# Six-axis painting robot arm

**Who needs it, and why**
- Paint shops that spray car bodies and large covers. They want an even film and nobody inside the booth.

**What it must do**
- Stand on the floor and carry a 15 kg applicator at a reach of 2,800 mm, measured from the base's vertical axis to the wrist.
- Speeds: 160°/s on each of the three main axes; 375, 430 and 545°/s on the wrist's, from the arm outward.
- Turn at least 280° on its base, and at least two full turns on each wrist axis.
- Return to a point within 0.2 mm, from any direction.
- Hold the loaded arm still in any position when power fails.
- Run three shifts a day.

**Size and mass**
- Wrist no thicker than 200 mm, to reach into bodies.
- Whole arm no more than 600 kg.

**Surroundings**
- Solvent vapour, Zone 1, to IEC 60079.
- Overspray and solvent wiping: no motor or electric cable exposed above the base.
- A bundle of paint hoses up to 50 mm thick must reach the applicator without snagging on the work.

**What it fits**
- Floor: four M20 anchors on a 332 mm square.
- Applicator: 100 mm pilot, eight M6 on a 125 mm circle, one 6 mm dowel on the same circle.
- Control cabinet outside the booth, on 400 V three-phase. Clean compressed air is on hand.

**Business**
- 400 a year, as a middle-priced product.
- We are a machine builder with our own machine shop. The volume does not pay for permanent moulds for large pieces, and a small crew assembles with one hoist.

The designer's answer:

## What the booth and the reach ask

Three needs shape the arm: vapour must not meet a spark, hoses must pass the wrist, and 15 kg hangs far out. I split the reach into a 100 mm shoulder offset and two arms of 1,350 mm.

The worst case for the shoulder is the arm stretched level. My sum of link weights gives 3,280 N m there, an estimate to be confirmed by weighing.

## Choices that settle the layout

| Question | Taken | Rejected | Why it loses |
|---|---|---|---|
| Hoses at the wrist | Hollow wrist, two joints of 60° | Solid wrist, hoses outside | The bundle winds up over two turns |
| Wrist motors | In the elbow | Beside the wrist's bore | 35 mm of bore radius + an 80 mm motor = 115 mm; the limit is 100 |
| Main drives | Hollow reducers, motors offset | Motors on the axis | They block the cable way |
| Vapour | Links held above booth pressure | Flameproof case on each motor | Four motors sit at the elbow, so the shoulder carries the extra weight |
| Arm's weight | A large shoulder drive | A balancing cylinder | One more moving part in the overspray |
| Large links | Sand castings | Welded boxes | Many seams to make airtight |

## Six axes, need against supply

Each main motor drives through spur gears 24:60 and a 59:1 cycloidal reducer, 147.5:1 in all. The shoulder motor holds 40 × 147.5 × 0.8 = 4,700 N m, so the reducer's 3,430 sets the rating.

| Axis | Estimated need, N m | Continuous | Peak |
|---|---|---|---|
| J1 | acceleration only | 1,650 | 5,400 |
| J2 | 3,280 | 3,430 | 8,600 |
| J3 | 830 | 1,180 | 3,190 |
| J4 | 50, load at the flange's face, 100 mm off its axis | 138 | 410 |
| J5 | 20, same load | 69 | 207 |
| J6 | 15, same load | 38 | 90 |

For J1 I take 258 kg of arm and load as an even bar 2.9 m long: 258 × 2.9² / 3 = 723 kg m². The peak torque then reaches full speed in about 0.4 s.

The shoulder brake holds 35 × 147.5 = 5,160 N m, the elbow's 12 × 147.5 = 1,770, and the wrist's at least 2.4 × 5 × 4 = 48, on J6. J5's shaft may carry J6's load besides its own, 20 + 15 = 35, and its brake holds 2.4 × 9 × 4 = 86.

Ten M16 bolts join the shoulder reducer to the inner arm. At 70 kN each they grip 10 × 70 × 0.15 × 98 = 10,300 N m, above the peak.

## Links that are also air ducts

The outer arm lies in the plane of the base axis, but the inner arm stands beside it. About 143 kg, some 0.3 m off the box's middle, twists the inner arm with 420 N m. It is therefore a box with a roof, whose openings over the drives and cable clamps lie under a cover.

The outer arm tube is 260 mm across with a wall of 5 mm at its thinnest. J3's peak torque gives 3,190 N m / 250 cm³ = 13 MPa there, so strength does not set the wall.

Air enters at the pedestal through an orifice for 600 l/min, rises through the links, and leaves by a relief valve on the elbow's lid. Two switches cut the drives at low pressure. A flow switch proves the purge flow, and a disc bursts at 20 kPa.

## Three gear trains round a 70 mm bore

Three shafts run from the elbow round the hose way. J4 uses a pinion of 18 teeth in a ring of 108; J5 and J6 use 18 on 72. At module 2 all three need the same 90 mm centre distance, so one tooth form serves all three pinions, and their shafts differ only in length. Inside the wrist, J6's tube runs within J5's. Bevel pairs of 50 and 32 teeth carry the motion round the 60° joints, and thin crossed rollers keep the housings slim.

Ground shims set each bevel mesh, since castings and bearings vary more than the 0.06 mm of backlash wanted.

## Stops at the ends of travel

A steel post on each main reducer meets a polyurethane buffer between steel shoes. At J2's peak the pad carries 8,600 N m / 148 mm = 58 kN on 37 × 60 mm, or 26 MPa on average. It comes out through the link's deck without parting the joint.

## Materials and processes at 400 a year

| Pieces | Material | Process | What it asks of the shape |
|---|---|---|---|
| Pedestal | Ductile iron | Sand casting, milling | Draft, one core |
| Turret, arms, elbow, wrist housings, covers | A356 | Sand casting, milling | Draft, bosses that can be fed |
| Gear cases, motor plate | 6061-T6 | Milling from plate | Pockets open to two sides |
| Wrist collar, neck sleeve, nose ring | 6061-T6 | Turning | Fits cut in one chucking |
| Gears and pinion shafts | 42CrMo4 | Turning, tooth cutting, hardening | Ground seats and pilots |
| Stop posts | 42CrMo4 | Milling, hardening | Rounded roots |
| Wrist hub, cable sleeves, lock rings | C45 | Turning | Round forms |
| Brackets, keepers | S355 | Laser, folding where needed | One thickness |
| Hose conduit | 304 | Tube bending | One bend |
| Tool flange | 304 | Turning | Round form |
| Gaskets | FKM | Die cutting; the longest by knife plotter | Flat faces |
| Liners, bends | PTFE, acetal, both carbon-filled | Turning | Straight legs |

The main bought parts are motors with brakes and encoders, reducers, gearheads, bearings, seals, couplings and the purge fittings.

## Cables inside, hoses apart

One harness climbs through the three hollow reducers, in plastic bushes of 68 mm bore. Its clamps are closed at mid-travel, so 400 mm of free length on the axis twists 166° / 0.4 m = 415°/m at most.

Paint hoses enter the outer arm and run in an earthed conduit of 56 mm bore to the wrist.

## Building and servicing it

Each main drive is built on the bench and bolted in whole. The hoist sets turret, inner arm and elbow in turn. Wrist motors, shafts and tube follow. The finished wrist slides into mesh while its pinions turn freely; only then are the front couplings clamped. The harness is threaded from the elbow down. Covers go on last, before a leak test and setting each axis to zero with a two-pin gauge.

## Check against the brief

| Target | Verdict |
|---|---|
| Reach 2,800 mm | Met: 100 + 1,350 + 1,350 |
| 15 kg, three shifts | To be tested: J2 runs at 96% of its continuous rating. Reducers are commonly rated for 6,000 h, or 250 days of three shifts, so their life and the motors' heat over a painting cycle must be worked out |
| Speeds | Met, also with the wrist's axes turning together: 163°/s on the main axes, 417 on J4. J5's shaft also follows J4, at 375 + 430 = 805°/s, and J6's follows all three, at 1,350. J4's gearhead of 12:1 would give them only 625, so J5 has one of 9:1, for 625 × 12 / 9 = 833, and J6 one of 5:1, for 625 × 12 / 5 = 1,500 |
| Travel | Met: 320° at the base, 1,080° on each wrist axis |
| 0.2 mm from any direction | Missed: J5's teeth alone give (0.14/72 + 0.06/75) × 76 = 0.21 mm when load reverses. The gearheads and the other wrist axes add to it. Approach from one side is to be tested. The play in the wrist's spur gears, bevels and gearheads must be taken up. At 2.8 m, 0.2 mm is a quarter of an arcminute, and cycloidal reducers commonly lose up to a whole one, so each main axis also needs an encoder on its driven side; what all six axes then leave has to be worked out |
| Holds without power | Met by calculation for an arm at rest: 5,160 N m against 3,280 on J2, 1,770 against 830 on J3, 2.4 × 12 × 6 = 173 against 50 + 20 on J4 |
| Wrist 200 mm | Met only across each turning housing: 174 at most. Missed over the whole wrist: even with J4 and J6 parallel it spans 87 + 132 + 82 = 301, and the fixed collar behind it is 260. Question to the buyer: do the bodies admit 301 mm? If not, the wrist needs a new layout |
| 600 kg | Met: 535 |
| Zone 1 | To be tested and certified, purge flow included; low pressure must also cut the encoders' 5 V supply |
| No motor or cable exposed | Met above the base. Solvent wiping isn't shown: ketones and esters swell FKM, so gaskets and purge seals must suit the shop's solvents |
| 50 mm hose bundle | Met in size: 56 at the narrowest, inside and in the outside guide. The hoses bend into the inlet on a radius of 90, as in the conduit, which takes 134 + 90 = 224 mm from the arm's axis, so the eye stands at 230. The guide is 810 mm behind the wrist; the hoses' way beyond it has yet to be laid out clear of the work, and their twist of up to 3 × 540 = 1,620° checked against their limit |
| Floor, applicator, supplies | Met: M20 on 332 mm; pilot 100, eight M6 and a 6 mm dowel on 125; 400 V motors; air regulated to 0.25 MPa |
| Middle price | Not costed: parts and hours are to be priced before release |

These weak spots remain:
- The hard stops do not take a run at full speed; the controller must slow each axis near its ends. A safety-rated monitor must enforce this and set the brakes in time, which may need other encoders. The shoulder's brake has only 5,160 − 3,280 = 1,880 N m left to slow a falling arm. For the bar above at 2.8 rad/s that means about 723 × 2.8² / (2 × 1,880) = 1.5 rad, or 86°, so a stronger brake is needed, and its stopping angle is to be measured.
- The harness's life in twist needs a trial. Screened robot cables commonly bear 180 to 360°/m, so the harness's need a rating for 415 or a longer free length. The motor wires are unscreened, and need screens or proof that the encoders stay undisturbed.
- The waist motor comes out only after the shoulder motor. That takes away the arm's brake, so the inner arm is first lowered level onto a trestle under the elbow, by its motor or by the hoist with the brake released, and strapped to it. The trestle bears 3,280 / 1.35 = 2,430 N.
- The wrist's liner is in five pieces and does not insulate a high-voltage cable. Sliding hoses can charge it in the vapour, so its plastics are static-dissipative and lie against the metal of gears and housings. Each piece's resistance to earth is to be measured, also while the bearings turn.
- The castings keep some sharp inside corners and may hold shrinkage voids, so the first ones are X-rayed; the corners need radii or a fatigue sum.

The model that follows has nothing yet to take up the wrist's play, no encoders on the driven sides of the main axes, and none chosen for the safety monitor; its release waits for these, for the open points above and for the buyer's answer on the wrist.

design.py (build123d, millimetres) builds the pieces and their assembly, and ends with product, the parts list, where each made piece names the folder of its shop programs. Its other words: bodies: what moves as one, the first standing still; joins: how the copies of a body hold; joints: a tree, each at 0 in the pose drawn; couples: gears, screws, belts and cables; order: each copy with the way it comes from, and how far; show: about six seconds of the product at work; stands: false if it is held, hung or bolted down; mounted: what a wall, door or bench holds; yearly: how many are made in a year; spec: the ratings, loads, sizes and flows of such a product; drives: what moves each axis; tools: tool points with their payload; unit: two parts of one bought reducer or screw; harnesses: wires and cables with their ends, holds and runs, cut to length; tolerances: datums, sizes and fits that matter, by piece. Part 1 of 5:

FILE: design.py
"""Six-axis pressurised painting robot with a hollow offset wrist: 15 kg payload, 2800 reach."""

import functools
import math
from dataclasses import dataclass, replace
from types import SimpleNamespace as Sizes

from build123d import *


# ---------------------------------------------------------------- patterns of holes

@dataclass
class Holes:
    """Like holes. Each place is a mouth, with Z out of the metal."""
    places: list
    d: float
    depth: float
    thread: float = 0        # tapped length
    recess: tuple = (0, 0)   # counterbore: diameter, depth
    sink: float = 0          # diameter of a 90 degree countersink
    reamed: bool = False
    pitch: float = 0         # of a fine thread
    point: float = 140       # angle of the drill

    @property
    def drill(self):
        return self.d - self.pitch if self.pitch else TAP_DRILL[self.d] if self.thread else round(round(self.d) - (0.2 if self.d > 5 else 0.1), 1) if self.reamed else self.d

    def seats(self, frame=Location()):
        """Where the heads of the screws bear."""
        return [frame * p * Pos(0, 0, -self.recess[1] - SUNK * bool(self.sink and not self.thread)) for p in self.places]


def polar(r, angle):
    return r * math.cos(math.radians(angle)), r * math.sin(math.radians(angle))


def circle_of(r, count, start=0):
    return [polar(r, start + 360 * k / count) for k in range(count)]


def corners(x, y):
    return [(x, y), (-x, y), (-x, -y), (x, -y)]


def from_above(z, points, frame=Location()):
    return [frame * Pos(x, y, z) for x, y in points]


def from_below(z, points, frame=Location()):
    return [frame * Pos(x, y, z) * Rot(180, 0, 0) for x, y in points]


def radial(r, z, angles, frame=Location()):
    return [frame * Rot(0, 0, a) * Pos(r, 0, z) * Rot(0, 90, 0) for a in angles]


def tapped(places, d, length, through=False):
    return Holes(places, d, length if through else length + math.ceil(3 * PITCH[d]), thread=length)


def passing(places, d, depth, recess=0, sunk=False):
    return Holes(places, CLEARANCE[d], depth, recess=(COUNTERBORE[d], recess) if recess else (0, 0), sink=(2.24 * d + 2 * SUNK) * sunk)


def reamed(places, d, depth, **more):
    return Holes(places, d, depth, reamed=True, **more)


def eased(h):
    """The same holes with their mouths broken."""
    return replace(h, sink=h.d + 2 * LEAD)


def fine(places, d, pitch, length):
    return Holes(places, d, length, thread=length, pitch=pitch)


def oval_point(row, angle, inset=0):
    """A point (x, z) on a section of the turret."""
    _, x0, x1, z0, z1, n = row
    c, s = (math.copysign(abs(round(v, 12)) ** (2 / n), v) for v in polar(1, angle))
    return (x0 + x1) / 2 + ((x1 - x0) / 2 - inset) * c, (z0 + z1) / 2 + ((z1 - z0) / 2 - inset) * s


def on_cone(gear, along, above):
    """A point (r, z) of a bevel gear whose apex is the origin: so far along its pitch cone, and so many modules above it."""
    high = above * gear.module * along / gear.heel
    return along * math.sin(CONE) + high * math.cos(CONE), along * math.cos(CONE) - high * math.sin(CONE)


def bevel(module, teeth, face):
    heel = module * teeth / 2 / math.sin(CONE)
    gear = Sizes(module=module, teeth=teeth, heel=heel, toe=heel - face)
    gear.front, gear.tip = on_cone(gear, gear.toe, STUB_TIP), on_cone(gear, heel, STUB_TIP)
    return gear


# ---------------------------------------------------------------- sizes

PITCH = {3: 0.5, 4: 0.7, 5: 0.8, 6: 1, 8: 1.25, 10: 1.5, 12: 1.75, 16: 2, 20: 2.5}
TAP_DRILL = {3: 2.5, 4: 3.3, 5: 4.2, 6: 5, 8: 6.8, 10: 8.5, 12: 10.2, 16: 14, 20: 17.5}
CLEARANCE = {3: 3.4, 4: 4.5, 5: 5.5, 6: 6.6, 8: 9, 10: 11, 12: 13.5, 16: 17.5, 20: 22}
COUNTERBORE = {4: 8, 5: 10, 6: 11, 8: 14}
CAP_HEAD = {3: (5.5, 2.5), 4: (7, 3), 5: (8.5, 4), 6: (10, 5), 8: (13, 6), 10: (16, 8), 12: (18, 10), 16: (24, 14)}  # ISO 4762: head, key
SUNK = 0.4        # countersunk heads lie under the surface
FIT = 0.02        # a side, off every pilot
MILLED_FIT = 0.07  # a side more where one half of a register is milled
LEAD = 0.5        # lead-in chamfers
BREAK = 0.3       # off the cut edges that a hand meets
UNREAMED = 0.5    # at the floor of a reamed hole
DRAFT = 1.5
SLIP, HARD_SLIP = 0.05, 0.1  # a dowel is pressed into one piece; its hole in the other is reamed so much over, and more if that piece is hardened through
DOWEL_POSITION, GEAR_DOWEL_POSITION = 0.05, 0.03  # the zone for a dowel hole's axis, in the arm and in the wrist
GASKET, GASKET_GAP = 1.5, 1.25  # 60 Shore A, squeezed 17%
CORD, CORD_GROOVE = 2, (2.7, 1.5)  # O-rings, squeezed 25%

# Axes. The reach is measured from J1 to where J4 meets J5.
SHOULDER_OFFSET, SHOULDER_HEIGHT = 100, 610
INNER_ARM, OUTER_ARM = 1350, 1350
WRIST_ANGLE, WRIST_CRANK, FLANGE_FACE = 60, 152, 88
WAIST_TURN, ARM_LEAN, ARM_DROOP, WRIST_TURN = -13, 19, 28.5, -15
TRAVEL = {"J1": 160, "J2": 140, "J3": 165, "wrist": 540}        # each way from the middle

MAIN = Sizes(name="Main", case_r=160, flange=48, body_r=135, length=112, carrier_r=120, bolt=12, bolt_r=148, out_bolt=16, out_r=98,
             seal_r=172.5, well_r=167, deck=25, washer=(8.5, 15, 3), dog=20, dog_r=11, pocket_r=179, shoe=10, pad=60, rim_bolt=8)
SMALL = Sizes(name="Elbow", case_r=128, flange=34, body_r=105, length=88, carrier_r=95, bolt=10, bolt_r=116, out_bolt=12, out_r=79,
              seal_r=138, well_r=133, deck=20, washer=(6.5, 12, 2.5), dog=18, dog_r=10, pocket_r=141, shoe=8, pad=42, rim_bolt=6)
REDUCTION, CASE_PILOT, CARRIER_PILOT, CARRIER_BOLTS = 59, 8, 4, 10
INPUT_R, INPUT_BORE_R, INPUT_END = 62.5, 47.5, -14
SLEEVE_R, SLEEVE_BORE_R, SLEEVE_FLANGE_R, SLEEVE_FLANGE, DECK_BORE_R = 40, 36, 56, 5, 58
BUSH_BORE_R, BUSH_LONG, BUSH_FLANGE_R, BUSH_FLANGE, BUSH_PRESS = 34, 70, 38, 4, 0.045  # plastic bushes keep the harness off the sleeve's steel
BEAD, BEAD_AT, BEAD_LAND, BEAD_RAMP, BEAD_PLAY = 0.4, 8, 1, 2, 0.2  # a bead on each bush snaps into a groove of the sleeve, and holds it hot or cold
BEAD_END = BEAD_AT + BEAD_LAND + BEAD_RAMP
LONG_BOLTS, SHORT_BOLTS = range(60, 301, 30), (30, 330)
GEAR_SCREWS, SLEEVE_SCREWS, DRAIN = circle_of(55, 6), circle_of(48, 4, 45), [(0, -49)]
CARRIER_DOWELS, STOP_DOWELS = (0,), (-15, 15)  # its pilot centres a carrier in its link, and one dowel clocks it
PURGE_SEAL = 12

# Behind the motor, where no bolt of the reducer reaches the link, bolts through the gear case's rim keep that joint shut
RIM_BOLTS = {"Waist": [polar(183, a) for a in (-48, -36, -24, 0, 24, 36, 48)], "Shoulder": [(x, side * y) for x, y in ((125, 122), (165, 106)) for side in (-1, 1)],
             "Elbow": [(x, side * y) for x, y in ((130, 84), (182, 30)) for side in (-1, 1)]}
RIM_RECESS, RIM_BOSS_R = 9, 9  # the elbow housing has a boss for each of its rim bolts

LUG_CLEAR, OVERTRAVEL, POST_ROOT_R, DOG_EAR, SIGHT_HOLE = 3, 1, 2, 8, 16
POCKET_PLAY, POCKET_TURN, PAD_INSET, LEDGE_ANGLE, POCKET_WALL = 1, 0.3, 2, 15, 12
KEEPER_STEM, KEEPER_SCREWS, KEEPER_TAIL = 20, 26, 7
STOPS = {"Waist": Sizes(lug=180, travel=TRAVEL["J1"], half=14), "Shoulder": Sizes(lug=145, travel=TRAVEL["J2"], half=20), "Elbow": Sizes(lug=0, travel=TRAVEL["J3"], half=10)}

# Each axis has a reamed hole on either side of its joint; a two-pin gauge enters both at the axis's zero
ZERO_PIN, ZERO_DEEP, WRIST_ZERO_PIN, WRIST_ZERO_DEEP = 6, 10, 4, 6.5
ZERO_ANGLES = {"Waist": (12, 12), "Shoulder": (180, STOPS["Shoulder"].lug), "Elbow": (180, 0), "J4": 90, "J5": 120, "J6": 90}  # main axes: on the gear case, on the link

# Servo motors with brake and absolute encoder, and their spur stages
FRAME_130 = Sizes(side=130, flange=14, corner_r=82.5, bolt=8, bolt_r=72.5, pilot_r=55, shaft_r=12, key=(8, 7, 3), module=2.5, hub_r=23, lobe=45, lobe_r=24,
                  power=(10, 28), power_size=23)
FRAME_174 = Sizes(side=174, flange=18, corner_r=115, bolt=12, bolt_r=100, pilot_r=57.15, shaft_r=16, key=(10, 8, 3), module=3, hub_r=27, lobe=62, lobe_r=31,
                  power=(-20, 20), power_size=40)
PINION_TEETH, GEAR_TEETH, GEAR_FACE, BACKLASH = 24, 60, 22, 0.1
MOTOR_PILOT, SHAFT_COLLAR, SHAFT_END, PINION_FACE, MOTOR_KEY, SOCKET_HEIGHT = 5, 8, 45, 25, 32, 20
ENCODER_SOCKET = (10, -28)
GEAR_CASE, GEAR_ROOM, PINION_ROOM, CASE_RIM, CASE_WINDOW_R = 58, 41, 47, 16, 90
SLEEVE_SEAL_R, SLEEVE_SEAL = 47.5, 8

# Frames of the links
FOOT = Rot(0, 0, 90)                                   # X to the rear
WAIST = FOOT * Rot(0, 0, WAIST_TURN)
SHOULDER = Pos(-SHOULDER_OFFSET, 0, SHOULDER_HEIGHT) * Rot(90, 0, 0)
ARM_SIDE, TURRET_SIDE, TURRET_FOOT, ELBOW_SIDE = 230, 135, 385, 168
ARM = WAIST * SHOULDER * Rot(0, 0, 90 + ARM_LEAN) * Pos(0, 0, ARM_SIDE)
ELBOW = ARM * Pos(INNER_ARM, 0, -ARM_SIDE) * Rot(0, 0, 90 + ARM_DROOP - ARM_LEAN)
ALONG = Plane((0, 0, 0), (0, -1, 0), (1, 0, 0)).location
FORE = ELBOW * ALONG                                   # Z along the outer arm, X up
COLLAR = FORE * Pos(0, 0, OUTER_ARM)                   # where J4 meets J5
WRIST = COLLAR * Rot(0, 0, WRIST_TURN)
OBLIQUE = Rot(0, WRIST_ANGLE, 0)
NECK = WRIST * OBLIQUE
NECK_IN_HEAD = OBLIQUE * Pos(0, 0, -WRIST_CRANK)
HEAD = NECK * NECK_IN_HEAD.inverse()                   # where J5 meets J6
FLIP = Rot(180, 0, 0)


def clamp_on(y, z, turn=0):
    """Where a clamp stands on the back of a bracket's leg; the harness runs along its X."""
    return Pos(0, y, z) * Rot(0, -90, 0) * Rot(0, 0, turn)


def bracket_sizes(leg, wide, screws, clamps, crank=0, head=0):
    """A cranked leg runs off to one side, and its clamp lies across it; a head is wider than the foot."""
    return Sizes(leg=leg, wide=wide, crank=crank, head=head, screws=[(26, -screws / 2), (26, screws / 2)],
                 clamps=[clamp_on(crank + y, leg - (CLAMP_WIDE if crank else CLAMP_LONG) / 2, 90 * bool(crank)) for y in clamps])


def drive(name, at, size, motor, length, case_r, lobed):
    """The sizes of one main drive: reducer, gear case and motor."""
    offset = motor.module * (PINION_TEETH + GEAR_TEETH) / 2
    lobes = [(offset + motor.lobe, side * motor.lobe, motor.lobe_r) for side in (-1, 1)]
    return Sizes(name=name, at=at, size=size, motor=motor, length=length, offset=offset, motor_at=at * Pos(offset, 0, -GEAR_CASE),
                 outline=[(0, 0, case_r), *[(x, y, r + CASE_RIM) for x, y, r in lobes if lobed]], window=[(0, 0, CASE_WINDOW_R), *lobes],
                 bolts=[polar(size.bolt_r, a) for a in LONG_BOLTS], short_bolts=[polar(size.bolt_r, a) for a in SHORT_BOLTS],
                 dowels=[polar(size.bolt_r, a) for a in (105, 255)])


J1_IN_FOOT = J1_IN_TURRET = Pos(0, 0, TURRET_FOOT - GEAR_CASE) * FLIP
J2_IN_TURRET = SHOULDER * Pos(0, 0, TURRET_SIDE + GEAR_CASE) * Rot(0, 0, 55)
J3_IN_ELBOW = Pos(0, 0, ELBOW_SIDE + GEAR_CASE) * Rot(0, 0, 180)
J1 = drive("Waist", WAIST * J1_IN_TURRET, MAIN, FRAME_130, 240, 192, False)
J2 = drive("Shoulder", WAIST * J2_IN_TURRET, MAIN, FRAME_174, 315, 185, True)
J3 = drive("Elbow", ELBOW * J3_IN_ELBOW, SMALL, FRAME_130, 185, 152, True)
DRIVES = (J1, J2, J3)

# Two-piece harness clamps to DIN 3015 and their brackets; the screws of each face a cover
CLAMP_WIDE, CLAMP_HIGH, CLAMP_LONG, CLAMP_SCREWS = 70, 58, 30, [(0, -26), (0, 26)]
CLAMP_BORES = {"Waist": 22, "Arm": 15}  # the rubber sleeves close on the bundle as the screws are tightened
SHEET, BEND_R, BRACKET_FOOT, BRACKET_NIP, BRACKET_R, CLINCH_HOLE = 5, 6, 36, 16, 46, 8.75
CRANK_START, CRANK_END, HEAD_NECK = 30, 36, 22
WAIST_BRACKET, SHOULDER_BRACKET = bracket_sizes(115, CLAMP_WIDE, 32, [0]), bracket_sizes(50, 200, 120, [65, -65])
ELBOW_BRACKET = bracket_sizes(250, CLAMP_WIDE, 32, [0], crank=95)

# Pedestal
FOOT_HALF, FOOT_CORNER, FOOT_HIGH, ANCHOR_PAD_R, ANCHOR_PAD = 209, 58, 36, 27, 43
COLUMN_R, COLUMN_TOP_R, COLUMN_BORE_R = 199, 193, 181
COLUMN_TOP = TURRET_FOOT - GEAR_CASE - 2
DECK = TURRET_FOOT - GEAR_CASE - MAIN.length - MAIN.deck  # its underside
DECK_FACE_R = 160
BOX_HALF, BOX_FACE, BOX_EAVE, BOX_RIDGE = 120, 220, 110, (150, 165)
PAD_HALF, PAD_FACE, PAD_TOP = 96, 200, 190                # cable entry
BOX_AT = Pos(0, -BOX_FACE, 56) * Rot(90, 0, 0)
PAD_AT = Plane((PAD_FACE, 0, 114), (0, 1, 0), (1, 0, 0)).location
MANIFOLD, MANIFOLD_WINDOW, MANIFOLD_THICK = (228, 98, 12), (184, 54, 12), 12
ENTRY, ENTRY_WINDOW, ENTRY_THICK = (180, 142, 10), (144, 106, 12), 8
MANIFOLD_SCREWS, ENTRY_SCREWS = [*corners(103, 38), (0, 38), (0, -38)], [*corners(81, 62), (0, 62), (0, -62)]
SWITCH_PORTS, BURST_PORT = [(-76, 0), (-48, 0), (-20, 0)], (68, 0)
SIGNAL_PORT, AIR_PORT, PLATE_EARTH = (55, 30), (55, -28), (-60, 40)
PURGE_PORTS = [(-59, -36), (-59, 0)]                      # intrinsically safe: 50 from every other contact
POWER_GLANDS, BRAKE_GLAND = [(8, 23), (8, -23)], (-32, 36)
SOLE_R, SOLE_THICK, SOLE_RECESS, SOLE_SCREWS = 200, 5, 7, circle_of(190, 12, 15)
ANCHORS = eased(passing(from_above(ANCHOR_PAD, corners(166, 166)), 20, ANCHOR_PAD))
BASE_BRACKET = Rot(0, 0, -90) * Pos(BRACKET_R, 0, DECK) * FLIP
HATCH_HALF, HATCH_FACE, HATCH_LAND = 84, 186, 12          # a hatch on the far side carries board and battery
HATCH_PAD = Plane((0, HATCH_FACE, 114), (-1, 0, 0), (0, 1, 0)).location
HATCH, HATCH_WINDOW, HATCH_SCREWS = (156, 144, 10), (122, 110, 8), [*corners(68, 60), (-68, 0), (68, 0)]
BASE_EARTHS, ARM_EARTH = [(105, -85), (-30, 130)], (0, 46)
EARTH_BLOCK, EARTH_BLOCK_FOOT, EARTH_BLOCK_SCREWS = (22, 70, 24), 3, [(0, -43), (0, 43)]
EARTH_BLOCK_AT = Rot(0, 0, -45) * Pos(-135, 0, DECK) * FLIP
BOARD, BOARD_THICK, BOARD_SCREWS, STANDOFF = (110, 76), 1.6, corners(50, 33), 8
BOARD_ON_HATCH, BATTERY_ON_HATCH = Pos(0, 14) * Rot(0, 180, 0), Pos(0, -40) * Rot(0, 180, 90)
BATTERY, BATTERY_FOOT, BATTERY_SCREWS = (24, 62, 22), 4, [(0, -38), (0, 38)]

# The motor and brake cables come in through sealed glands, and are plugged inside the purged pedestal, on a bracket behind the entry plate
SOCKET_BRACKET, SOCKET_BRACKET_AT, SOCKET_DROP = bracket_sizes(88, CLAMP_WIDE, 32, [], head=190), Pos(BRACKET_R, 0, DECK) * FLIP, 58
POWER_SOCKET = Sizes(y=-36, cut=(86, 36, 3), flange=(113, 43, 4), screw=4, screws=corners(51.5, 16))  # heavy-duty size 16B
BRAKE_SOCKET = Sizes(y=74, cut=(22, 22, 3), flange=(28, 40, 4), screw=3, screws=[(0, -15), (0, 15)])   # heavy-duty size 3A
PANEL_SOCKETS = (POWER_SOCKET, BRAKE_SOCKET)

# Turret: sections across Y as (y, x from, x to, z from, z to, fullness)
TURRET_ROWS = [(-45, -313, 198, 403, 866, 2.3), (0, -322, 205, 397, 872, 2.3), (65, -315, 190, 405, 860, 2.3), (130, -303, 160, 420, 834, 2.3),
               (195, -288, 120, 440, 805, 2.25), (280, -270, 58, 465, 769, 2.25), (365, -250, -2, 493, 735, 2.2), (430, -226, -50, 528, 704, 2.1),
               (460, -190, -88, 570, 670, 2), (470, -155, -125, 605, 635, 2)]
TURRET_NECK = [(-TURRET_SIDE, -292, 172, 416, 854, 2.3), (-30, -296, 196, 412, 858, 2.3)]
COVER_ROW = TURRET_ROWS[4]
TURRET_SEAM, DRUM_R, DRUM_TOP = COVER_ROW[0], 192, 625
TURRET_WALL, TURRET_FLOOR, TURRET_CHEEK, TURRET_LIP, TURRET_RIM = 10, 35, 28, 16, 30
COVER_WALL, COVER_BOSS_R, COVER_GRIP = 8, 15, 10
TURRET_COVER_AT = Pos(0, TURRET_SEAM, 0) * Rot(90, 0, 0)  # Z into the turret
COVER_SCREW_ANGLES = range(22, 360, 45)
TURRET_COVER_SCREWS = [oval_point(COVER_ROW, a, 13) for a in COVER_SCREW_ANGLES]
TURRET_WEB = 520                                          # top of the web in the cover's opening, which carries the harness bracket
TURRET_BRACKET = Plane(((COVER_ROW[1] + COVER_ROW[2]) / 2, TURRET_SEAM, TURRET_WEB), (0, 0, -1), (0, 1, 0)).location

# Plugged blind holes for M16 lifting eyes to DIN 580, in turret and inner arm
EYE, EYE_THREAD, EYE_SEAT_R, EYE_BOSS_R, EYE_BOSS = 16, 28, 32, 17, 42  # the seats clear the eye's ring of 63
TURRET_EYES = from_above(840, [(-135, -82), (35, -82)])

# Inner arm: X from shoulder to elbow, Z outward from its inboard face
SHOULDER_R, ELBOW_R, ARM_DEEP, ARM_EDGE = 235, 158, 135, 14
ARM_OUTLINE = [(0, 0, SHOULDER_R), (INNER_ARM, 0, ELBOW_R)]
ARM_WALL, ARM_LAND, ARM_BOSS = 8, 36, 20                  # a closed box; its roof has a boss under each screw of the cover
J2_IN_ARM = Pos(0, 0, TURRET_SIDE + GEAR_CASE - ARM_SIDE)
J3_IN_ARM = Pos(INNER_ARM, 0, ELBOW_SIDE + GEAR_CASE - ARM_SIDE)
ARM_HAND_HOLES, ARM_PAD_HIGH = (430, 930), 66             # over the harness clamps
ARM_WINDOWS = [[(0, 0, 165), (215, 0, 50)], *[[(x, 0, 60)] for x in ARM_HAND_HOLES], [(INNER_ARM - 215, 0, 45), (INNER_ARM, 0, 112)]]
CUP_END = 48                                              # degrees to each side of the cable way, where the wall of the shoulder's cup ends
ARM_CLAMPS = [Pos(x, 0, ARM_PAD_HIGH) for x in ARM_HAND_HOLES]
SIDE_COVER_AT = Pos(0, 0, ARM_DEEP + GASKET_GAP)
SIDE_COVER, SIDE_COVER_EDGE, SIDE_COVER_DISCS, SIDE_COVER_RISE = 28, 22, [(0, 0, 195), (INNER_ARM, 0, 128)], 7
ARM_FLANK = math.degrees(math.acos((SHOULDER_R - ELBOW_R) / INNER_ARM))
ARM_EYES = [Rot(0, 0, -ARM_FLANK) * Pos(SHOULDER_R, along, ARM_DEEP) * Rot(0, 90 + DRAFT, 0) * Pos(ARM_DEEP / 2, 0) for along in (300, 1050)]  # on the rear flank
SIDE_COVER_RIM, SIDE_SCREW_INSET, SIDE_BOSS = 6, 23, (11, 13)
SIDE_MOUTH = 0.9  # the chamfer of each counterbore, deep enough to run on into the rounded edge
SIDE_SCREWS = [(INNER_ARM * k / 7 + x, y) for k, angles in [*[(k, (ARM_FLANK, -ARM_FLANK)) for k in range(8)], (0, (135, 180, 225)), (7, (-30, 30))]
               for a in angles for x, y in [polar(SHOULDER_R + (ELBOW_R - SHOULDER_R) * k / 7 - SIDE_SCREW_INSET, a)]]

# Elbow housing: X along the outer arm, Z toward the inner arm
ELBOW_FRONT, ELBOW_OUTLINE = 215, [(-35, 0, 183), (260, -170, 20), (260, 170, 20)]
ELBOW_CROWN, ELBOW_CORNER, ELBOW_EDGE = 166, (195, 138), 14
ELBOW_WALL, ELBOW_BULKHEAD, ELBOW_CHEEK, ELBOW_LIP = 8, 26, 24, 18
LID_OUTLINE, LID_THICK, LID_LAND = [(-35, 0, 152), (120, -102, 50), (120, 102, 50)], 5, 24
LID_SCREWS = [*[(x - 35, y) for a in range(90, 271, 45) for x, y in [polar(140, a)]], (110, -140), (158, -50), (158, 50), (110, 140)]
VALVE_PORT = (90, -85)                                    # in the lid: the purge air leaves at the far end of its way
MOTOR_WINDOW = [(106, -73, 18), (106, 73, 18), (-55, 88, 18), (-118, 28, 18), (-118, -28, 18), (-55, -88, 18)]
PLATE_BRACKET = Pos(0, 0, ELBOW_FRONT) * Rot(0, 0, 215) * FLIP  # tilts the clamp's screws toward the lid

# Outer arm: Z from the elbow axis
PLATE_R, PLATE_THICK, TUBE_FLANGE, TUBE_R, TUBE_WALL = 162, 14, 18, 130, 6.5
TUBE_ROOT = ELBOW_FRONT + PLATE_THICK
TUBE_FLARE_R, TUBE_FLARE = 139, 320
TUBE_WAIST, TUBE_THIN = (560, 1100), 5                    # the wall is thinner where nothing is screwed to it
TUBE_BOLTS, TUBE_DOWELS = circle_of(150, 10, 18), circle_of(150, 2, 108)
INLET_AT, INLET_BOSS_R, INLET_R, INLET_TOP = 355, 48, 28, 134
INLET = Pos(0, 0, INLET_AT) * Rot(0, 90, 0)
GUIDE_AT, GUIDE_LONG, GUIDE_THICK, GUIDE_WRAP, GUIDE_EYE, GUIDE_EYE_R, GUIDE_BORE_R = 480, 60, 14, 72, 230, 41, 28
GUIDE_WEB = 40  # carries the eye so far out that the hoses can bend into the inlet
GUIDE_SCREWS = [(z, (-56, 56)) for z in (15, 45)]
EQUIPMENT_HOLES = eased(tapped(radial(TUBE_R, 1143, (-70, -25, 25, 70)), 6, TUBE_WALL + 1, through=True))

# An earthed metal conduit leads the paint hoses from the inlet, between the drive tubes, to the wrist
CONDUIT_R, CONDUIT_WALL, CONDUIT_BEND_R, CONDUIT_PLAY, CONDUIT_MOUTH = 30, 2, 90, 0.2, 114
CONDUIT_FLANGE, CONDUIT_SCREWS = 8, [(-38, 0), (38, 0)]
STEADY_AT, STEADY_THICK, STEADY_HOLE_R, STEADY_R = 1070, 3, 14, 22  # holds the drive tubes up until the pinion shafts are in them

# Wrist drives: three motors with planetary gearheads, and shafts round the hose way
WRIST_MODULE, WRIST_PINION, WRIST_GEAR, RING_TEETH = 2, 18, 72, 108
GEARHEAD_RATIOS = (12, 9, 5)  # J4, J5, J6: the J5 shaft also follows J4, and the J6 shaft all three, so they turn faster
SHAFT_R = WRIST_MODULE * (WRIST_PINION + WRIST_GEAR) / 2
SHAFT_ANGLES = (180, 30, -30)  # J4, J5, J6
# Each spur tooth is so much thin, so a mesh has 0.14 to 0.16 of backlash and bears 0.15 of error in its centre distance; every wheel is centred on a ground pilot
WRIST_BACKLASH, RING_BACKLASH, TOOTH_LEAD, GEAR_PILOT = 0.07, 0.09, 1, 3
SHAFTS = [polar(SHAFT_R, a) for a in SHAFT_ANGLES]
SERVO_SIDE, SERVO_LONG, SERVO_FLANGE, SERVO_SCREWS = 80, 148, 8, circle_of(45, 4, 45)
SERVO_PLUGS, SERVO_SOCKET = [(20, -16), (20, 16)], 10
GEARHEAD_LONG, GEARHEAD_PILOT_R, GEARHEAD_SHAFT, GEARHEAD_SCREWS = 100, 30, 48, circle_of(35, 4, 45)
JOURNAL_R, WRIST_KEY, WRIST_KEY_LONG = 10, (6, 6, 2.5), 22
DRIVE_TUBE_R, DRIVE_TUBE_WALL = 12.5, 2.5
COUPLING_R, COUPLING_LONG, COUPLING_HUB, CLAMP_OFFSET = 30, 60, 26, 19  # a disc coupling with clamp hubs at each end of a drive tube
COUPLING_REAR, COUPLING_FRONT = ELBOW_FRONT + GEARHEAD_SHAFT - COUPLING_HUB, 1146
ACCESS_ANGLE = math.degrees(math.asin(CLAMP_OFFSET / SHAFT_R))          # a key reaches each front clamp through a plugged hole
PINION_BEARING_R, PINION_BEARING, PINION_SPACER = 21, 15, (10.1, 13.5, 14)  # two tapered rollers 32004, face to face
PINION_CUP, PINION_STACK = (16.9, 19.9, 12), 2 * PINION_BEARING + PINION_SPACER[2]
CUP_SPACER, PINION_PRELOAD = (17.6, 20.8, 2.5), 0.03                    # under the rear cup; the retainer presses the front one flush
PINION_SEAT = PINION_STACK + CUP_SPACER[2] - PINION_PRELOAD
PINION_SEAL, PINION_WAY_R = (JOURNAL_R, 17.5, 7), 15
PINION_SEAL_SEAT = PINION_STACK + 3 + PINION_SEAL[2]
PINION_BOSS_R, PINION_BOSS = PINION_BEARING_R + 7, PINION_SEAL_SEAT + 3
RETAINER_SCREWS = [(0, -30), (0, 30)]

# Wrist along J4: Z from where J5 crosses it
COLLAR_FACE, COLLAR_SEAM, COLLAR_SCREW_AT = -50, -128, -117
COLLAR_SCREW_ANGLES = range(0, 360, 45)
COLLAR_BORE_R, SKIRT_BORE_R, SKIRT_END, BULKHEAD, BULKHEAD_THICK = 122, 113, -107, -144, 20
HOSE_WAY_R, HOSE_WAY, FUNNEL = CONDUIT_R + CONDUIT_PLAY, 32, 10
COLLAR_RING_R, COLLAR_RING_AT, COLLAR_DOWEL = 121.5, -110, [polar(126, 22.5)]
SPIGOT_R = COLLAR_BORE_R - 0.06                            # finished in one set-up with the pinions' seats
ROOT_BEARING, ROLL_BEARING, CORE_BEARING, NOSE_BEARING = (85, 98, 13), (65, 73, 8), (45, 53, 8), (45, 65, 16)  # crossed rollers: radii, width
ROOT_SEAL, NECK_SEAL, NOSE_SEAL = (90, 97.5, 7), (67.5, 75, 7), (52.5, 60, 7)
REAR_SEAL, TRACK_END = (47.5, 55, 8), -151                 # keeps the grease out of the outer arm
SCREW_ROOM_R, SCREW_ROOM = 46, 13                          # clears the screws of the J6 spur gear
WEAR_WALL, WEAR_WIDE, WEAR_PRESS = 0.3, 8, 0.1             # steel sleeves under the seals that run on a casting
ROOT_END, HUB_BACK, RING_WIDE, RING_R = -74, -89, 12, 120
RING_PILOT_R, RING_SEAT, HUB_FLANGE = 111.5, HUB_BACK + GEAR_PILOT, 6
NEST = ROOT_END - ROLL_BEARING[2]                          # back of the outer of the two nested bearings
CORE_NEST, CORE_SHOULDER = NEST + GEAR_PILOT, ROOT_END + GEAR_PILOT  # back and front of the inner one
SPUR_FACES, SPUR_WIDE = (HUB_BACK - 2, -107, -123), 12     # front of the teeth of J4, J5 and J6
BORE_R, LINER_R, PASS_R, ROOT_BORE_R = 40, 35, 50.5, 77    # a clear bore of 70
CLAMP_RING_SCREWS, ROOT_SCREWS, RING_SCREWS = circle_of(106, 8), circle_of(81, 12, 15), circle_of(115.5, 8)
ROLL_SCREWS, CORE_SCREWS = circle_of(59, 8, 22.5), circle_of(41, 8, 22.5)
RING_DOWELS, ROLL_DOWELS, GEAR_DOWEL = circle_of(115.5, 2, 22.5), circle_of(59, 2), (4, 12)
ROOT_DOWELS, CORE_DOWELS = [polar(81, a) for a in (0, 90, 180, 240)], [polar(41, a) for a in (45, -45)]  # these fit in one position only

# A ring threaded M148 x 1 clamps the outer ring of each J5 bearing, which stands proud of its seat
LOCK_BORE_R, LOCK_R, LOCK_WIDE, LOCK_PITCH, LOCK_PROUD = 70, 74, 6.5, 1, 0.5
LOCK_MOUTH, LOCK_RELIEF_R, LOCK_RELIEF, LOCK_NOTCH, LOCK_NOTCHES = 7, 74.25, 2, (5, 1.5), 4

# Bevel gears, stub teeth, all pairs 1 : 1
CONE, STUB_TIP, STUB_ROOT = math.radians(90 - WRIST_ANGLE / 2), 0.8, 1.05
ROLL_BEVEL, CORE_BEVEL = bevel(3, 50, 10), bevel(3, 32, 7.5)
BEVEL_BACKLASH = 0.03  # off each tooth: a ball mill leaves cusps that a hob does not

# Wrist along J5, from J4; sections of the first housing by their inner and outer points (x, z)
WRIST_ROWS = [((87, -50), (-87, -50)), ((87.6, -49), (-78, -5)), ((89, -47.5), (-58, 35)), ((91.3, -45.8), (-30, 73))]
NECK_R, NECK_START, NECK_END, NECK_BAND = 85, 60, 95, 7
NECK_BORE_R, NECK_BEARING_AT, NECK_SCREW_AT, NECK_SCREW_ANGLES = 78, 62, 83, range(30, 360, 60)

# Pins in the front idler find open slots in the rear one while its pilot is still free, and clock the halves as they are pressed together
IDLER_SPIGOT_R, IDLER_PRESS, IDLER_JOINT, IDLER_PILOT = 41, 0.04, 98, 6
IDLER_PIN, IDLER_PIN_AT, IDLER_PIN_ANGLES, IDLER_SLOT, IDLER_SLOT_R = (4, 10), 75.5, (0, 120, 240), 4.1, 39

# Each bend of the liner is screwed to a saddle in its housing, and its legs reach clear into the ground bores of two bevel gears.
# There a PTFE rotary seal, pressed by an O-ring that stands still, shuts the gear room to the hose way
BEND_BAR_R, BEND_BODY_R, BEND_FACE, BEND_ROOT, BEND_LEG, BEND_PLAY = 55, 54, 20.5, (44, 23), 36, 0.4
BEND_CHAMBER_R, BEND_FLARE_R = 43, 15
BEND_GROOVE_R, BEND_GROOVE_AT, LINER_RING_R, LINER_SEAL = 37.3, 30.5, 37, (39, BORE_R, 2.5)
SADDLE, SADDLE_STOCK, SADDLE_GRIP, SADDLE_SCREWS = (32, 28, 8), 5, 13, [(-7, 0), (7, 0)]
SADDLE_AT = Rot(0, -90, 0) * Pos(0, 0, BEND_BODY_R)
LINER_START, LINER_SEAT_R, LINER_LIP_R, LINER_PLAY = 41, 37.5, 36, 0.1
BEND_IN_HOUSING, BEND_LEGS = Rot(0, WRIST_ANGLE / 2, 0), (Rot(0, 180 - WRIST_ANGLE / 2, 0), Rot(0, WRIST_ANGLE / 2, 0))
GREASE_PORTS = Pos(12, 0, -7)  # each housing has a filler in one flank and a drain in the other, with its meshes between them

# Wrist along J6, from J5
HEAD_R, HEAD_BEND_R, HEAD_START, HEAD_FACE, HEAD_WALL = 82, 84, 103, 54, 8
NOSE_R, NOSE_END, NOSE_SCREWS = 79, 68, circle_of(72, 8, 22.5)
FLANGE_R, FLANGE_BACK, FLANGE_PILOT_R, FLANGE_FLOOR, FLANGE_END = 75, 73, 50, 78, 51
SLINGER_R, SLINGER = 62, NOSE_END + 1  # a step on the flange covers the J6 seal
TOOL_SCREWS = tapped(from_above(FLANGE_FACE, circle_of(62.5, 8, 22.5)), 6, 9)  # applicator face: pilot 100 H7, 8 x M6 on 125
TOOL_DOWEL = reamed(from_above(FLANGE_FACE, [(62.5, 0)]), 6, 10)

# Each bolted bearing ring of the wrist stands proud of its seat, so the screws squeeze the ring. Shims, ground to suit, set the backlash of the three bevel meshes,
# and level the two rings where one gear clamps both; a stack that a shim lengthens or shortens has a wider gap
RING_PROUD, SHIM, SHIM_GAP, SHIM_PLAY, SHIM_WIDE = 0.3, 1, 0.7, 0.4, 2.5
ROOT_SEAT_END, NECK_SEAT_END, NOSE_SEAT_END, ROLL_SPUR_FACE = ROOT_END + RING_PROUD, NECK_BEARING_AT + RING_PROUD, HEAD_FACE - RING_PROUD, NEST - RING_PROUD
CORE_TUBE_END, OUTPUT_END = -SPUR_FACES[2] - SHIM_GAP, FLANGE_END - SHIM_GAP


# ---------------------------------------------------------------- holes of each piece

def gear_case_holes(j):
    back = -GEAR_CASE
    motor = [(j.offset + x, y) for x, y in circle_of(j.motor.bolt_r, 4, 45)]
    return dict(bolts=passing(from_above(0, j.bolts), j.size.bolt, GEAR_CASE), short=tapped(from_above(0, j.short_bolts), j.size.bolt, 30),
                motor=tapped(from_below(back, motor), j.motor.bolt, 21), dowels=reamed(from_below(back, j.dowels), 10, 18),
                grease=Holes(radial(j.outline[0][2], -25, (75, 285) if j is J1 else (135, 225)), 10, j.outline[0][2] - j.size.body_r + 8, thread=14),
                zero=reamed(radial(j.outline[0][2], -12, ZERO_ANGLES[j.name][:1]), ZERO_PIN, ZERO_DEEP, point=118))


def case_side_holes(j, frame):
    """In the link that carries a drive."""
    return dict(bolts=Holes(from_above(-GEAR_CASE, j.bolts, frame), j.size.bolt, 2 * j.size.bolt + 7, thread=2 * j.size.bolt + 3),
                dowels=reamed(from_above(-GEAR_CASE, j.dowels, frame), 10 + SLIP, 18))


def rim_holes(j):
    return passing(from_above(0, RIM_BOLTS[j.name]), j.size.rim_bolt, GEAR_CASE, recess=RIM_RECESS)


def rim_threads(j, frame):
    return tapped(from_above(-GEAR_CASE, RIM_BOLTS[j.name], frame), j.size.rim_bolt, 2 * j.size.rim_bolt + 2)


def carrier_dowels(size):
    return [polar(size.out_r, a) for a in CARRIER_DOWELS]


def stop_dowels(size):
    return [polar(size.bolt_r, a) for a in STOP_DOWELS]


def toward_stop(j):
    return Rot(0, 0, STOPS[j.name].lug)


def keeper_screws(size):
    return [(size.out_r + side * KEEPER_SCREWS / 2, 0) for side in (-1, 1)]


def keeper_hole(size):
    """For a set screw that holds the buffer down on the floor of its cast pocket."""
    return tapped(from_above(SHEET, [(size.well_r + 2, 0)]), 6, SHEET, through=True)


def output_side_holes(j, frame):
    """In the link that a drive's carrier is bolted to."""
    s, outside = j.size, {"Waist": COLUMN_TOP_R, "Shoulder": j.outline[0][2], "Elbow": ELBOW_R - 3.5}[j.name]
    return dict(bolts=passing(from_above(s.length + s.deck, circle_of(s.out_r, CARRIER_BOLTS, 18), frame), s.out_bolt, s.deck),
                dowels=reamed(from_below(s.length, carrier_dowels(s), frame), 10 + SLIP, s.deck + 2),
                keeper=tapped(from_above(s.length + s.deck, keeper_screws(s), frame * toward_stop(j)), 6, 13),
                zero=reamed(radial(outside + 0.6, 22, ZERO_ANGLES[j.name][1:], frame), ZERO_PIN, ZERO_DEEP, point=118),
                vent=Holes(from_below(s.length - CARRIER_PILOT, [polar(s.bolt_r, 90)], frame), SIGHT_HOLE, s.deck + CARRIER_PILOT))  # lets the purge air in, and shows the stop


def dowel_holes(places, slip=0):
    return reamed(places, GEAR_DOWEL[0] + slip, GEAR_DOWEL[1] / 2 + 3)


def zero_hole(axis, r, z, frame=Location()):
    return reamed(radial(r + 0.2, z, [ZERO_ANGLES[axis]], frame), WRIST_ZERO_PIN, WRIST_ZERO_DEEP, point=118)


def bevel_room_holes(r, frame=Location()):
    """In a wrist housing of this radius."""
    deep = r - BEND_BODY_R
    return dict(saddle=passing(from_above(deep, SADDLE_SCREWS, frame * SADDLE_AT), 4, deep + 1, recess=deep - SADDLE_GRIP),
                grease=tapped(radial(r, 0, (90, 270), frame * GREASE_PORTS), 6, 11, through=True))


GEAR_HOLES = passing(from_below(INPUT_END - GEAR_FACE, GEAR_SCREWS), 6, GEAR_FACE, recess=7)
SLEEVE_HOLES = passing(from_above(SLEEVE_FLANGE, SLEEVE_SCREWS), 4, SLEEVE_FLANGE)
DRAIN_HOLE = passing(from_above(SLEEVE_FLANGE, DRAIN), 8, SLEEVE_FLANGE)
PEDESTAL_HOLES = dict(**output_side_holes(J1, J1_IN_FOOT), anchors=ANCHORS, pins=reamed(from_below(0, [(188, -118), (-188, 118)]), 12, 22),
                      sole=tapped(from_below(SOLE_RECESS, SOLE_SCREWS), 6, 12),
                      brackets=tapped(from_above(0, WAIST_BRACKET.screws, BASE_BRACKET) + from_above(0, SOCKET_BRACKET.screws, SOCKET_BRACKET_AT)
                                      + from_above(0, EARTH_BLOCK_SCREWS, EARTH_BLOCK_AT), 6, 11),
                      earth=tapped(from_below(DECK, BASE_EARTHS), 6, 11),
                      hatch=tapped(from_above(0, HATCH_SCREWS, HATCH_PAD), 6, 9),
                      manifold=tapped(from_above(0, MANIFOLD_SCREWS, BOX_AT), 6, 12), entry=tapped(from_above(0, ENTRY_SCREWS, PAD_AT), 6, 13))
TURRET_FOOT_HOLES, TURRET_SIDE_HOLES = (dict(**case_side_holes(j, frame), rim=rim_threads(j, frame)) for j, frame in ((J1, J1_IN_TURRET), (J2, J2_IN_TURRET)))
TURRET_LIP_HOLES = tapped(from_below(0, TURRET_COVER_SCREWS, TURRET_COVER_AT) + from_above(0, SHOULDER_BRACKET.screws, TURRET_BRACKET), 6, 11)
TURRET_EYE_HOLES, ARM_EYE_HOLES = (eased(tapped(eyes, EYE, EYE_THREAD)) for eyes in (TURRET_EYES, ARM_EYES))
SCALLOP_R = 8  # the screws of the turret cover lie in scallops
TURRET_COVER_HOLES = passing(from_below(-GASKET_GAP - COVER_GRIP, TURRET_COVER_SCREWS, TURRET_COVER_AT), 6, COVER_GRIP)
ARM_SHOULDER_HOLES, ARM_ELBOW_HOLES = output_side_holes(J2, J2_IN_ARM), output_side_holes(J3, J3_IN_ARM)
ARM_COVER_HOLES = tapped(from_above(ARM_DEEP, SIDE_SCREWS), 6, 11)
ARM_CLAMP_HOLES = tapped([p for at in ARM_CLAMPS for p in from_above(0, CLAMP_SCREWS, at)], 6, 12)
ARM_EARTH_HOLE = tapped(from_above(0, [ARM_EARTH], ARM_CLAMPS[0]), 6, 12)
SIDE_COVER_HOLES = passing(from_above(SIDE_COVER, SIDE_SCREWS), 6, SIDE_COVER, recess=13)
ELBOW_HOLES = dict(**case_side_holes(J3, J3_IN_ELBOW), rim=rim_threads(J3, J3_IN_ELBOW), tube=tapped(from_above(ELBOW_FRONT, TUBE_BOLTS, ALONG), 8, 17),
                   pins=reamed(from_above(ELBOW_FRONT, TUBE_DOWELS, ALONG), 8 + SLIP, 14), lid=tapped(from_below(-ELBOW_SIDE, LID_SCREWS), 6, 12))
PLATE_HOLES = dict(tube=passing(from_above(TUBE_ROOT, TUBE_BOLTS), 8, PLATE_THICK), pins=reamed(from_above(TUBE_ROOT, TUBE_DOWELS), 8, PLATE_THICK + 2),
                   gearheads=passing(from_above(TUBE_ROOT, [(x + u, y + v) for x, y in SHAFTS for u, v in GEARHEAD_SCREWS]), 6, PLATE_THICK),
                   bracket=Holes(from_above(0, ELBOW_BRACKET.screws, PLATE_BRACKET), 6, 11, thread=9))
AT_SHAFTS = [Rot(0, 0, a) * Pos(SHAFT_R, 0, 0) for a in SHAFT_ANGLES]
COUPLING_SCREWS = [Pos(CLAMP_OFFSET, 7.5, z) * Rot(-90, 0, 0) for z in (9, COUPLING_LONG - 9)]
TUBE_HOLES = dict(flange=passing(from_below(TUBE_ROOT, TUBE_BOLTS), 8, TUBE_FLANGE), pins=reamed(from_below(TUBE_ROOT, TUBE_DOWELS), 8 + SLIP, 14),
                  retainers=tapped([p for at in AT_SHAFTS for p in from_above(OUTER_ARM + BULKHEAD, RETAINER_SCREWS, at)], 5, 13),
                  collar=tapped(radial(COLLAR_BORE_R, OUTER_ARM + COLLAR_SCREW_AT, COLLAR_SCREW_ANGLES), 8, 10, through=True),
                  guide=tapped([p for z, angles in GUIDE_SCREWS for p in radial(TUBE_R, GUIDE_AT + z, angles)], 6, TUBE_WALL + 1, through=True), equipment=EQUIPMENT_HOLES,
                  access=eased(tapped(radial(TUBE_R, COUPLING_FRONT - COUPLING_SCREWS[0].position.Z, [a + ACCESS_ANGLE for a in SHAFT_ANGLES]), 10, TUBE_WALL + 1, through=True)),
                  conduit=passing(from_above(INLET_TOP, CONDUIT_SCREWS, INLET), 5, INLET_TOP - CONDUIT_MOUTH, sunk=True),
                  dowel=reamed(from_above(OUTER_ARM + COLLAR_SEAM, COLLAR_DOWEL), 3, 8))
CONDUIT_THREADS = tapped(from_above(CONDUIT_FLANGE, CONDUIT_SCREWS), 5, CONDUIT_FLANGE, through=True)
GUIDE_HOLES = passing([p for z, angles in GUIDE_SCREWS for p in radial(TUBE_R + GUIDE_THICK, z, angles)], 6, GUIDE_THICK + 1, sunk=True)
COLLAR_HOLES = dict(skirt=passing(radial(TUBE_R, COLLAR_SCREW_AT, COLLAR_SCREW_ANGLES), 8, 9, sunk=True), ring=tapped(from_below(ROOT_SEAT_END, CLAMP_RING_SCREWS), 5, 10),
                    dowel=reamed(from_below(COLLAR_SEAM, COLLAR_DOWEL), 3 + SLIP, 8), zero=zero_hole("J4", TUBE_R, COLLAR_FACE - 7),
                    grease=tapped(radial(TUBE_R, SKIRT_END + 4, (15, 195)), 6, 9, through=True))  # filler and drain, across the spur room
CLAMP_RING_HOLES = passing(from_below(ROOT_END - 5, CLAMP_RING_SCREWS), 5, 5, sunk=True)
HUB_HOLES = dict(root=passing(from_below(HUB_BACK, ROOT_SCREWS), 4, ROOT_END - HUB_BACK, recess=7), ring=tapped(from_below(RING_SEAT, RING_SCREWS), 4, HUB_FLANGE, through=True),
                 dowels=dowel_holes(from_below(RING_SEAT, RING_DOWELS)), pins=dowel_holes(from_above(ROOT_END, ROOT_DOWELS)))
RING_HOLES = passing(from_below(HUB_BACK - RING_WIDE, RING_SCREWS), 4, RING_WIDE + GEAR_PILOT)
RING_PINS = dowel_holes(from_above(RING_SEAT, RING_DOWELS), SLIP)

FIRST_HOUSING_HOLES = dict(root=tapped(from_below(ROOT_SEAT_END, ROOT_SCREWS), 4, 10), dowels=dowel_holes(from_below(ROOT_SEAT_END, ROOT_DOWELS), SLIP),
                           root_zero=zero_hole("J4", WRIST_ROWS[0][0][0], COLLAR_FACE + 7), neck_zero=zero_hole("J5", NECK_R, NECK_END - 7, OBLIQUE),
                           neck=passing(radial(NECK_R, NECK_SCREW_AT, NECK_SCREW_ANGLES, OBLIQUE), 5, 8, sunk=True), **bevel_room_holes(NECK_R))
NECK_SLEEVE_HOLES = tapped(radial(NECK_BORE_R, NECK_SCREW_AT, NECK_SCREW_ANGLES), 5, 9, through=True)
SECOND_BEND = Rot(0, 180, 0)
SECOND_HOUSING_HOLES = dict(neck=tapped(from_below(NECK_SEAT_END, ROLL_SCREWS, NECK_IN_HEAD), 5, 12), nose=tapped(from_above(NOSE_SEAT_END, NOSE_SCREWS), 4, 9),
                            dowels=dowel_holes(from_below(NECK_SEAT_END, ROLL_DOWELS, NECK_IN_HEAD)), **bevel_room_holes(HEAD_R, SECOND_BEND),
                            neck_zero=zero_hole("J5", HEAD_R, HEAD_START + 5, NECK_IN_HEAD), nose_zero=zero_hole("J6", HEAD_R, HEAD_FACE - 9))
ROLL_TUBE_HOLES = tapped(from_above(-NEST, ROLL_SCREWS), 5, 10)
CORE_TUBE_HOLES = tapped(from_above(CORE_TUBE_END, CORE_SCREWS), 4, 10)
ROLL_SPUR_HOLES = passing(from_below(SPUR_FACES[1] - SPUR_WIDE, ROLL_SCREWS), 5, ROLL_SPUR_FACE - SPUR_FACES[1] + SPUR_WIDE, recess=10)
ROLL_TUBE_PINS, ROLL_SPUR_PINS = dowel_holes(from_above(-NEST, ROLL_DOWELS)), dowel_holes(from_above(ROLL_SPUR_FACE, ROLL_DOWELS), SLIP)
CORE_SPUR_HOLES = passing(from_below(TRACK_END, CORE_SCREWS), 4, SPUR_FACES[2] - TRACK_END)
CORE_TUBE_PINS, CORE_SPUR_PINS = dowel_holes(from_above(CORE_TUBE_END, CORE_DOWELS)), dowel_holes(from_above(SPUR_FACES[2], CORE_DOWELS), SLIP)
ROLL_WEB = 44  # the face inside the teeth of the large bevel gears
HALF_PITCH = Rot(0, 0, 180 / ROLL_BEVEL.teeth)
NECK_BEVEL_HOLES = passing(from_below(ROLL_WEB, ROLL_SCREWS, HALF_PITCH.inverse()), 5, NECK_BEARING_AT - ROLL_WEB, recess=8)
NECK_BEVEL_PINS = dowel_holes(from_above(NECK_BEARING_AT, ROLL_DOWELS, HALF_PITCH.inverse()), SLIP)
IDLER_FRONT = Pos(0, 0, WRIST_CRANK) * FLIP
IDLER_PINS = reamed(radial(CORE_BEVEL.tip[0], IDLER_PIN_AT, IDLER_PIN_ANGLES, IDLER_FRONT), *IDLER_PIN)
IDLER_SLOTS = radial(IDLER_SLOT_R, IDLER_PIN_AT - 0.5, IDLER_PIN_ANGLES)  # the closed end of each, on its floor
BEND_THREADS = Holes(from_above(0, SADDLE_SCREWS, BEND_IN_HOUSING.inverse() * SADDLE_AT), 4, 9.3, thread=8.1)  # blind, so the wall stays tight
OUTPUT_BEVEL_HOLES = tapped(from_above(OUTPUT_END, CORE_SCREWS), 4, 9)
NOSE_HOLES = passing(from_above(NOSE_END, NOSE_SCREWS), 4, NOSE_END - HEAD_FACE, recess=5)
FLANGE_HOLES = passing(from_above(FLANGE_FLOOR, CORE_SCREWS), 4, FLANGE_FLOOR - FLANGE_END)
OUTPUT_BEVEL_PINS, FLANGE_PINS = dowel_holes(from_above(OUTPUT_END, CORE_DOWELS)), dowel_holes(from_below(FLANGE_END, CORE_DOWELS), SLIP)
FLANGE_ZERO = zero_hole("J6", FLANGE_R, FLANGE_BACK + 7)
MANIFOLD_HOLES = dict(screws=passing(from_above(MANIFOLD_THICK, MANIFOLD_SCREWS), 6, MANIFOLD_THICK, recess=7),
                      switches=fine(from_above(MANIFOLD_THICK, SWITCH_PORTS), 10, 1, MANIFOLD_THICK),
                      burst=fine(from_above(MANIFOLD_THICK, [BURST_PORT]), 32, 1.5, MANIFOLD_THICK))
SOLE_HOLES = passing(from_below(0, SOLE_SCREWS), 6, SOLE_THICK, sunk=True)
ENTRY_HOLES = dict(screws=passing(from_above(ENTRY_THICK, ENTRY_SCREWS), 6, ENTRY_THICK), earth=Holes(from_below(0, [PLATE_EARTH]), 4, 6.4, thread=5.2),  # blind, to keep the air in
                   power=fine(from_above(ENTRY_THICK, POWER_GLANDS), 32, 1.5, ENTRY_THICK), signal=fine(from_above(ENTRY_THICK, [SIGNAL_PORT, BRAKE_GLAND]), 20, 1.5, ENTRY_THICK),
                   purge=fine(from_above(ENTRY_THICK, PURGE_PORTS), 16, 1.5, ENTRY_THICK))
HATCH_HOLES = dict(screws=passing(from_above(ENTRY_THICK, HATCH_SCREWS), 6, ENTRY_THICK, sunk=True),
                   inside=Holes(from_above(0, BOARD_SCREWS, BOARD_ON_HATCH) + from_above(0, BATTERY_SCREWS, BATTERY_ON_HATCH), 3, 6.4, thread=5.4))


def pinion_screw(motor):
    return Holes(radial(motor.hub_r, SHAFT_COLLAR + 6, (0,)), 6, 11, thread=11)


def socket_on_leg(s):
    return Plane.YZ.location * Pos(s.y, SOCKET_DROP, SHEET)


SOCKET_THREADS = [tapped(from_above(0, s.screws, socket_on_leg(s)), s.screw, SHEET, through=True) for s in PANEL_SOCKETS]


def bracket_holes(b):
    return [passing(from_above(SHEET, b.screws), 6, SHEET), *[Holes(from_above(0, CLAMP_SCREWS, at), CLINCH_HOLE, SHEET) for at in b.clamps]]


# ---------------------------------------------------------------- turned sections: (r, z) or (r, z, chamfer)

def centre_gear_section(motor):
    tip, back = motor.module * (GEAR_TEETH + 2) / 2, INPUT_END - GEAR_FACE
    return [(42, back, LEAD), (tip, back), (tip, INPUT_END), (INPUT_BORE_R - FIT, INPUT_END), (INPUT_BORE_R - FIT, INPUT_END + 5, LEAD), (42, INPUT_END + 5, LEAD)]


def pinion_section(motor):
    tip, step = motor.module * (PINION_TEETH + 2) / 2, SHAFT_END - PINION_FACE
    return [(motor.shaft_r, SHAFT_COLLAR, LEAD), (motor.hub_r, SHAFT_COLLAR, LEAD), (motor.hub_r, step), (tip, step), (tip, SHAFT_END), (motor.shaft_r, SHAFT_END, LEAD)]


def sleeve_end(size):
    return 2 - size.length - GEAR_CASE


def sleeve_mouths(size):
    return Pos(0, 0, SLEEVE_FLANGE), Pos(0, 0, sleeve_end(size)) * FLIP


def bead_grooves(size):
    """Floor, from and to of the groove in each mouth."""
    return [(SLEEVE_BORE_R + BEAD + BEAD_PLAY, *[(mouth * Pos(0, 0, -deep)).position.Z for deep in (BEAD_AT - BEAD_PLAY, BEAD_END + BEAD_PLAY)]) for mouth in sleeve_mouths(size)]


def cable_sleeve_section(size):
    end = sleeve_end(size)
    return [(SLEEVE_BORE_R, end, LEAD), (SLEEVE_R - FIT, end, 1), (SLEEVE_R - FIT, 0), (SLEEVE_FLANGE_R, 0), (SLEEVE_FLANGE_R, SLEEVE_FLANGE, LEAD), (SLEEVE_BORE_R, SLEEVE_FLANGE, LEAD)]


SLEEVE_BUSH = [(BUSH_BORE_R, -BUSH_LONG, LEAD), (SLEEVE_BORE_R + BUSH_PRESS, -BUSH_LONG, LEAD), (SLEEVE_BORE_R + BUSH_PRESS, -BEAD_END),
               (SLEEVE_BORE_R + BEAD, BEAD_RAMP - BEAD_END), (SLEEVE_BORE_R + BEAD, 0), (BUSH_FLANGE_R, 0), (BUSH_FLANGE_R, BUSH_FLANGE, LEAD), (BUSH_BORE_R, BUSH_FLANGE, 2.5)]
PINION_TAIL, CIRCLIP = COUPLING_FRONT - COUPLING_HUB + 1 - OUTER_ARM, (9.5, 13, 1.2)  # DIN 471 for a shaft of 20
CIRCLIP_AT = BULKHEAD - PINION_STACK


def pinion_shaft_section(front):
    tip, back = WRIST_MODULE * (WRIST_PINION + 2) / 2, front - SPUR_WIDE - 1
    return [(0, PINION_TAIL), (JOURNAL_R - FIT, PINION_TAIL, 2), (JOURNAL_R - FIT, CIRCLIP_AT - 1), (JOURNAL_R, CIRCLIP_AT), (JOURNAL_R, BULKHEAD), (12.5, BULKHEAD),
            (12.5, back), (tip, back, TOOTH_LEAD), (tip, front + 1, 2 * TOOTH_LEAD), (0, front + 1)]


ROOT_SHOULDER = ROOT_END + ROOT_BEARING[2]
WRIST_COLLAR = [(COLLAR_BORE_R, COLLAR_SEAM, 1), (TUBE_R, COLLAR_SEAM, 1.5), (TUBE_R, COLLAR_FACE, 2), (ROOT_SEAL[1], COLLAR_FACE, LEAD), (ROOT_SEAL[1], COLLAR_FACE - 8),
                (94, COLLAR_FACE - 8), (94, ROOT_SHOULDER), (ROOT_BEARING[1], ROOT_SHOULDER), (ROOT_BEARING[1], ROOT_SEAT_END, LEAD), (COLLAR_BORE_R, ROOT_SEAT_END)]
COLLAR_GROOVE = (SPIGOT_R + CORD_GROOVE[1], COLLAR_RING_AT - CORD_GROOVE[0] / 2, COLLAR_RING_AT + CORD_GROOVE[0] / 2)  # floor, from, to
HUB_LOCK, NECK_LOCK = Pos(0, 0, ROOT_END), Pos(0, 0, NECK_BEARING_AT) * FLIP  # where a lock ring bears, with Z toward the mouth
WRIST_HUB = [(70.5, HUB_BACK, LEAD), (RING_PILOT_R - FIT, HUB_BACK, LEAD), (RING_PILOT_R - FIT, RING_SEAT), (RING_R, RING_SEAT, LEAD), (RING_R, RING_SEAT + HUB_FLANGE, LEAD),
             (89.5, RING_SEAT + HUB_FLANGE), (89.5, ROOT_END), (ROOT_BORE_R - FIT, ROOT_END), (ROOT_BORE_R - FIT, ROOT_END + LOCK_MOUTH, LEAD),
             (LOCK_R, ROOT_END + LOCK_MOUTH, LEAD), (LOCK_R, ROOT_END - LOCK_PROUD), (ROLL_BEARING[1], ROOT_END - LOCK_PROUD, LEAD), (ROLL_BEARING[1], NEST), (70.5, NEST)]
LOCK_RING = [(LOCK_BORE_R, 0), (LOCK_R, 0, 0.7), (LOCK_R, LOCK_WIDE, 0.7), (LOCK_BORE_R, LOCK_WIDE)]
RING_TIP_R = WRIST_MODULE * (RING_TEETH / 2 - STUB_TIP)
